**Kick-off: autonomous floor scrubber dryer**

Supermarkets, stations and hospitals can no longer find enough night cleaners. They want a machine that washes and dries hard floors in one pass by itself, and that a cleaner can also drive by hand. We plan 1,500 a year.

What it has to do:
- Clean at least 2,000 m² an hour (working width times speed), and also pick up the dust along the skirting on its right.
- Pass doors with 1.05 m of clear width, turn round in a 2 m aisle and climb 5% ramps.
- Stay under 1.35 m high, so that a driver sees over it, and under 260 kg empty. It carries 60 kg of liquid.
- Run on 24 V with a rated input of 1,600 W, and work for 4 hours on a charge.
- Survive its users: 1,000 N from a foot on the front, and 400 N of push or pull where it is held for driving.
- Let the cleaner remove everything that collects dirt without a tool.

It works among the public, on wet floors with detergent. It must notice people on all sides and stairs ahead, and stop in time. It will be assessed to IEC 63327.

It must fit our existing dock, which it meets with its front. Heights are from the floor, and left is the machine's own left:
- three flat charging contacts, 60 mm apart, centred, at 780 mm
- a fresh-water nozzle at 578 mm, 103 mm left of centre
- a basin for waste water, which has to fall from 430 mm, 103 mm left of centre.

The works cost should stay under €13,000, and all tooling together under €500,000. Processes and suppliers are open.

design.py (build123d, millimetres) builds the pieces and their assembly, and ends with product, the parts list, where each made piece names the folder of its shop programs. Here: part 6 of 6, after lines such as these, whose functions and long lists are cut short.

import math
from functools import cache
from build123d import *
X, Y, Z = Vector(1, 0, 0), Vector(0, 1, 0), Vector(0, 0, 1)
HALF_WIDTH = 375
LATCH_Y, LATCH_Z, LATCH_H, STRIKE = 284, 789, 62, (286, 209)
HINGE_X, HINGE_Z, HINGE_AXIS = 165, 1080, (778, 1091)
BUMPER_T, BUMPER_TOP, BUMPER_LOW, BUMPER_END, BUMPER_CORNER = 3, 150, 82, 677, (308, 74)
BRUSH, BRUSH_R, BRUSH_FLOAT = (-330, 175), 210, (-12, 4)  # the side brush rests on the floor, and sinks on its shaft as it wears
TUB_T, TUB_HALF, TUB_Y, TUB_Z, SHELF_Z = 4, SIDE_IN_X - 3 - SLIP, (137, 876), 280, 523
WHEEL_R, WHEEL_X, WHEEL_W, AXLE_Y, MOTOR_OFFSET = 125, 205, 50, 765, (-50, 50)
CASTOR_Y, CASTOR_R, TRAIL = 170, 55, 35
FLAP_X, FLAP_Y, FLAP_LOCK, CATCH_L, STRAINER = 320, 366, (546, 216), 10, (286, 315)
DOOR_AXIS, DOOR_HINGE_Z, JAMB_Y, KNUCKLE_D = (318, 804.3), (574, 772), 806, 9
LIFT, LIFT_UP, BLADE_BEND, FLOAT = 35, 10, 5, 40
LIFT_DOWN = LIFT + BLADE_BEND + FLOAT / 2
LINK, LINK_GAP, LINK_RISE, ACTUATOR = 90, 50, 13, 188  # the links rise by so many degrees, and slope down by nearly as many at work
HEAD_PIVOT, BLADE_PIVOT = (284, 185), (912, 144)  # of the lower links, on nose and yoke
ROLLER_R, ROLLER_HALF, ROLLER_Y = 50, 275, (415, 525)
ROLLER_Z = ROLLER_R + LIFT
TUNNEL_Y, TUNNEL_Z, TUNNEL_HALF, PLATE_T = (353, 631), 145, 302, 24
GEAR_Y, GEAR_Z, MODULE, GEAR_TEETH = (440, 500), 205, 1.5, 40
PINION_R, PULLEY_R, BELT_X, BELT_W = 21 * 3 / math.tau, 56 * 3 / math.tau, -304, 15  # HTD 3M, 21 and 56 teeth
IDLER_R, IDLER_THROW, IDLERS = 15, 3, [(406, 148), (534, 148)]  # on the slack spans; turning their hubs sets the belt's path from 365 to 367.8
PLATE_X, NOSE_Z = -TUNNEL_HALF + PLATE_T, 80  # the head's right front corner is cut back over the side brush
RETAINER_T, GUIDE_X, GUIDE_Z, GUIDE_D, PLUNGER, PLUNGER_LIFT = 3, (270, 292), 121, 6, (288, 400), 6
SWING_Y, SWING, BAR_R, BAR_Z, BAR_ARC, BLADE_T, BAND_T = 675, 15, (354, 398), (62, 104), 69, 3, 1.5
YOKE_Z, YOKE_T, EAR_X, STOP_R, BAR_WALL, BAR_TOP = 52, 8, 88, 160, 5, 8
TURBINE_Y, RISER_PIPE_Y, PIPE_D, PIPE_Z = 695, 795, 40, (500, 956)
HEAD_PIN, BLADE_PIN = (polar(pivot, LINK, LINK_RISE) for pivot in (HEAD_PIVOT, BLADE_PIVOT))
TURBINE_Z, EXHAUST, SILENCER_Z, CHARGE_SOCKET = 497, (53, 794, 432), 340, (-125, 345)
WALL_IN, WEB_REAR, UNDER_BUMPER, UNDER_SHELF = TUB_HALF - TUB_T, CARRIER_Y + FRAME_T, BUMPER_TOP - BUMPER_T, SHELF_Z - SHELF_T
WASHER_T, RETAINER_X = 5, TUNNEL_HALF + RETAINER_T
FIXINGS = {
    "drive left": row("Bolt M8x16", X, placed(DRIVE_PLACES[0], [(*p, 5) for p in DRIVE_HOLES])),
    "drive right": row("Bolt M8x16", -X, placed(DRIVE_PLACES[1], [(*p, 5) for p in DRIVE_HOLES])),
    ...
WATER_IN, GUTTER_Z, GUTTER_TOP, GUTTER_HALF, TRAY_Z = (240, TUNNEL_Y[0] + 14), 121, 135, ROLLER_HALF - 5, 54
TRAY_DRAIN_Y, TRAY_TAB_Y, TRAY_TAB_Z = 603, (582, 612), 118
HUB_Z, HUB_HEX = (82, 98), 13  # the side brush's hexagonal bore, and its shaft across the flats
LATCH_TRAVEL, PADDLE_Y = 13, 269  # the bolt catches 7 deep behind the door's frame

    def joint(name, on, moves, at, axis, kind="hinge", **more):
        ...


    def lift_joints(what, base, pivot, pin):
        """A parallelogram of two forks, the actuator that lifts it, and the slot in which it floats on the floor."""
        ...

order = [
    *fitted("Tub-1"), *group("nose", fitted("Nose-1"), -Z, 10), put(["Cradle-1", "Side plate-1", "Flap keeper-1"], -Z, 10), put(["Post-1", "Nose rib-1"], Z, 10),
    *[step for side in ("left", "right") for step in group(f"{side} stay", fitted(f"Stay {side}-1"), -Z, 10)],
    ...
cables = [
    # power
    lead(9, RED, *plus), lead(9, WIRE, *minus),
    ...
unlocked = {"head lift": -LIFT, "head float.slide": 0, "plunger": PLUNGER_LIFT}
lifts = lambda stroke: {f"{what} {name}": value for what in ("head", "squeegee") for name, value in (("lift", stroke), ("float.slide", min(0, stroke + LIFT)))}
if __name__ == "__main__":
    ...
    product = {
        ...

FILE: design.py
        "joints": [
            joint("left wheel", "frame", "left wheel", (WHEEL_X, AXLE_Y, WHEEL_R), X), joint("right wheel", "frame", "right wheel", (-WHEEL_X, AXLE_Y, WHEEL_R), X),
            joint("castor swivel", "frame", "castor fork", (0, CASTOR_Y, UNDER_BUMPER), Z), joint("castor wheel", "castor fork", "castor wheel", (0, CASTOR_Y + TRAIL, CASTOR_R), X),
            joint("side brush", "frame", "side brush", (*BRUSH, BUMPER_TOP), Z), joint("turbine", "frame", "turbine fan", (0, TURBINE_Y, TURBINE_Z), Z),
            joint("side brush float", "side brush", "side brush hub", (*BRUSH, HUB_Z[1]), Z, "slide", range=list(BRUSH_FLOAT), holds_by="load"),  # the floor carries it; the travel down is for dips and wear
            *lift_joints("head", "frame", HEAD_PIVOT, HEAD_PIN),
            joint("plunger", "head", "plunger", (*PLUNGER, TUNNEL_Z), Z, "slide", range=[0, PLUNGER_LIFT], holds_by=["Plunger-1", "Plunger pin-1"]),
            joint("retainer", "head", "retainer", (RETAINER_X, 490, GUIDE_Z), X, "slide", range=[0, 700], comes_out=True, after=unlocked, holds_by=["Plunger pin-1", "Retainer-1"]),
            joint("tray", "head", "tray", (0, TRAY_DRAIN_Y, TRAY_Z), X, "slide", range=[0, 600], comes_out=True, after={**unlocked, "retainer": 700}, holds_by="hand"),
            joint("stop cock", "frame", "stop cock", (*STRAINER, TUB_Z - 22), Y, range=[0, 90], holds_by=["Strainer-1", "Stop cock-1"]),
            joint("brush motor", "head", "brush rotor", (PLATE_X, GEAR_Y[0], GEAR_Z), X), joint("countershaft", "head", "countershaft", (PLATE_X, GEAR_Y[1], GEAR_Z), X),
            *[joint(f"{end} roller", "head", f"{end} roller", (PLATE_X, y, ROLLER_Z), X) for end, y in zip(("front", "rear"), ROLLER_Y)],
            *[joint(f"tensioner roller {k}", "head", f"tensioner roller {k}", (BELT_X, *p), X) for k, p in enumerate(IDLERS, 1)],
            joint("squeegee swing", "frame", "yoke", (0, SWING_Y, YOKE_Z), Z, range=[-SWING, SWING], holds_by="load"),  # the blades' drag trails it
            *lift_joints("squeegee", "yoke", BLADE_PIVOT, BLADE_PIN),
            *[joint(f"support wheel {k + 1}", "squeegee", f"support wheel {k + 1}", p, X) for k, (p, _) in enumerate(FIXINGS["support wheels"]["seats"])],
            *[joint(f"wall roller {k + 1}", "squeegee", f"wall roller {k + 1}", p, Z) for k, (p, _) in enumerate(FIXINGS["wall rollers"]["seats"])],
            joint("door", "frame", "door", (*DOOR_AXIS, DOOR_HINGE_Z[0]), Z, range=[0, 160], after={"latch": LATCH_TRAVEL}, holds_by="hand"),
            joint("latch", "door", "latch", (260, 250, LATCH_Z), Y, "slide", range=[0, LATCH_TRAVEL], holds_by="hand"),  # its own spring shuts it
            joint("side flap", "frame", "flap", (FLAP_X + 4, FLAP_Y, 205), -Z, range=[0, 90], holds_by="hand"),  # its magnet keeps it shut
            joint("hood", "frame", "hood", (0, *HINGE_AXIS), -X, range=[0, 126], holds_by=["Hood hinge-1", "Hood hinge leaf-1"]),
        ],
        "loops": [{"between": [f"{what} {link}", what + end], "at": [0, y, z + up], "axis": [1, 0, 0]}
                  for what, (y, z) in (("head", HEAD_PIN), ("squeegee", BLADE_PIN)) for link, end, up in (("fork high", "", LINK_GAP), ("rod", " pin", 0))],
        "couples": [
            {"follows": "countershaft", "drive": "brush motor", "ratio": -1, "between": ["Gear-2", "Gear-1"]},
            {"follows": "front roller", "drive": "brush motor", "between": ["Pulley-1", "Pinion-1"], "belt": "Belt-1"},
            {"follows": "rear roller", "drive": "countershaft", "between": ["Pulley-2", "Pinion-2"], "belt": "Belt-2"},
        ],
        "drives": [
            *[{"joint": f"{side} wheel", "by": [f"Gearmotor-{k}", f"Gearmotor shaft-{k}"], "rated": 22, "peak": 60, "speed": 548, "brake": True} for k, side in ((1, "left"), (2, "right"))],
            *[{"joint": f"{what} lift", "by": [f"Actuator-{k}", f"Actuator rod-{k}"], "rated": 1000, "peak": 1200, "speed": 15, "brake": True} for k, what in ((1, "head"), (2, "squeegee"))],
            {"joint": "brush motor", "by": ["Brush motor-1", "Brush rotor-1"], "rated": 1.45, "peak": 4, "speed": 19200},
            {"joint": "side brush", "by": ["Side brush motor-1", "Side brush shaft-1"], "rated": 2.5, "peak": 6, "speed": 600},
            {"joint": "turbine", "by": ["Turbine-1", "Turbine fan-1"], "rated": 0.3, "peak": 0.6, "speed": 90000},
        ],
        "tools": [{"on": "Shelf-1", "at": [0, 540, 750], "payload_kg": 60}],
        "rolls": {"along": [0, -1, 0], "wheels": [["left wheel", "Wheel-1"], ["right wheel", "Wheel-2"], ["castor wheel", "Castor wheel-1"]]},
        "carries": [{"on": ["Shelf-1"], "newtons": 600}],
        "cables": cables,
        "order": order,
        "show": [
            {"move": lifts(-LIFT), "seconds": 0.8},
            {"move": lifts(-LIFT_DOWN), "seconds": 0.4},
            {"move": {**lifts(-LIFT_DOWN), "roll": 500, "brush motor": 2880, "side brush": 540, "turbine": 1440, "squeegee swing": SWING}, "light": True, "seconds": 1.5, "steady": True},
            {"move": {**lifts(-LIFT_DOWN), "roll": 1000, "brush motor": 5760, "side brush": 1080, "turbine": 2880, "squeegee swing": -SWING}, "seconds": 1.5, "steady": True},
            {"move": {**lifts(-LIFT), "squeegee swing": 0}, "seconds": 0.4},
            {"move": {**lifts(LIFT_UP), "latch": LATCH_TRAVEL}, "seconds": 0.6},
            {"move": {"hood": 50, "door": 70}, "seconds": 1.2},
        ],
        "spec": {"size": [2 * HALF_WIDTH + 165, 1100, 1200], "grams": 228000, "volts": 24, "watts": 1600, "run_hours": 4,  # 750 wide without the side brush
                 "flows": [{"of": "air", "bar": 0.18, "in": [0, RISER_PIPE_Y, PIPE_Z[0] + 15], "out": [0, TURBINE_Y, PIPE_Z[0] + 15]}]},  # up the riser, through the waste tank and down to the turbine
    }
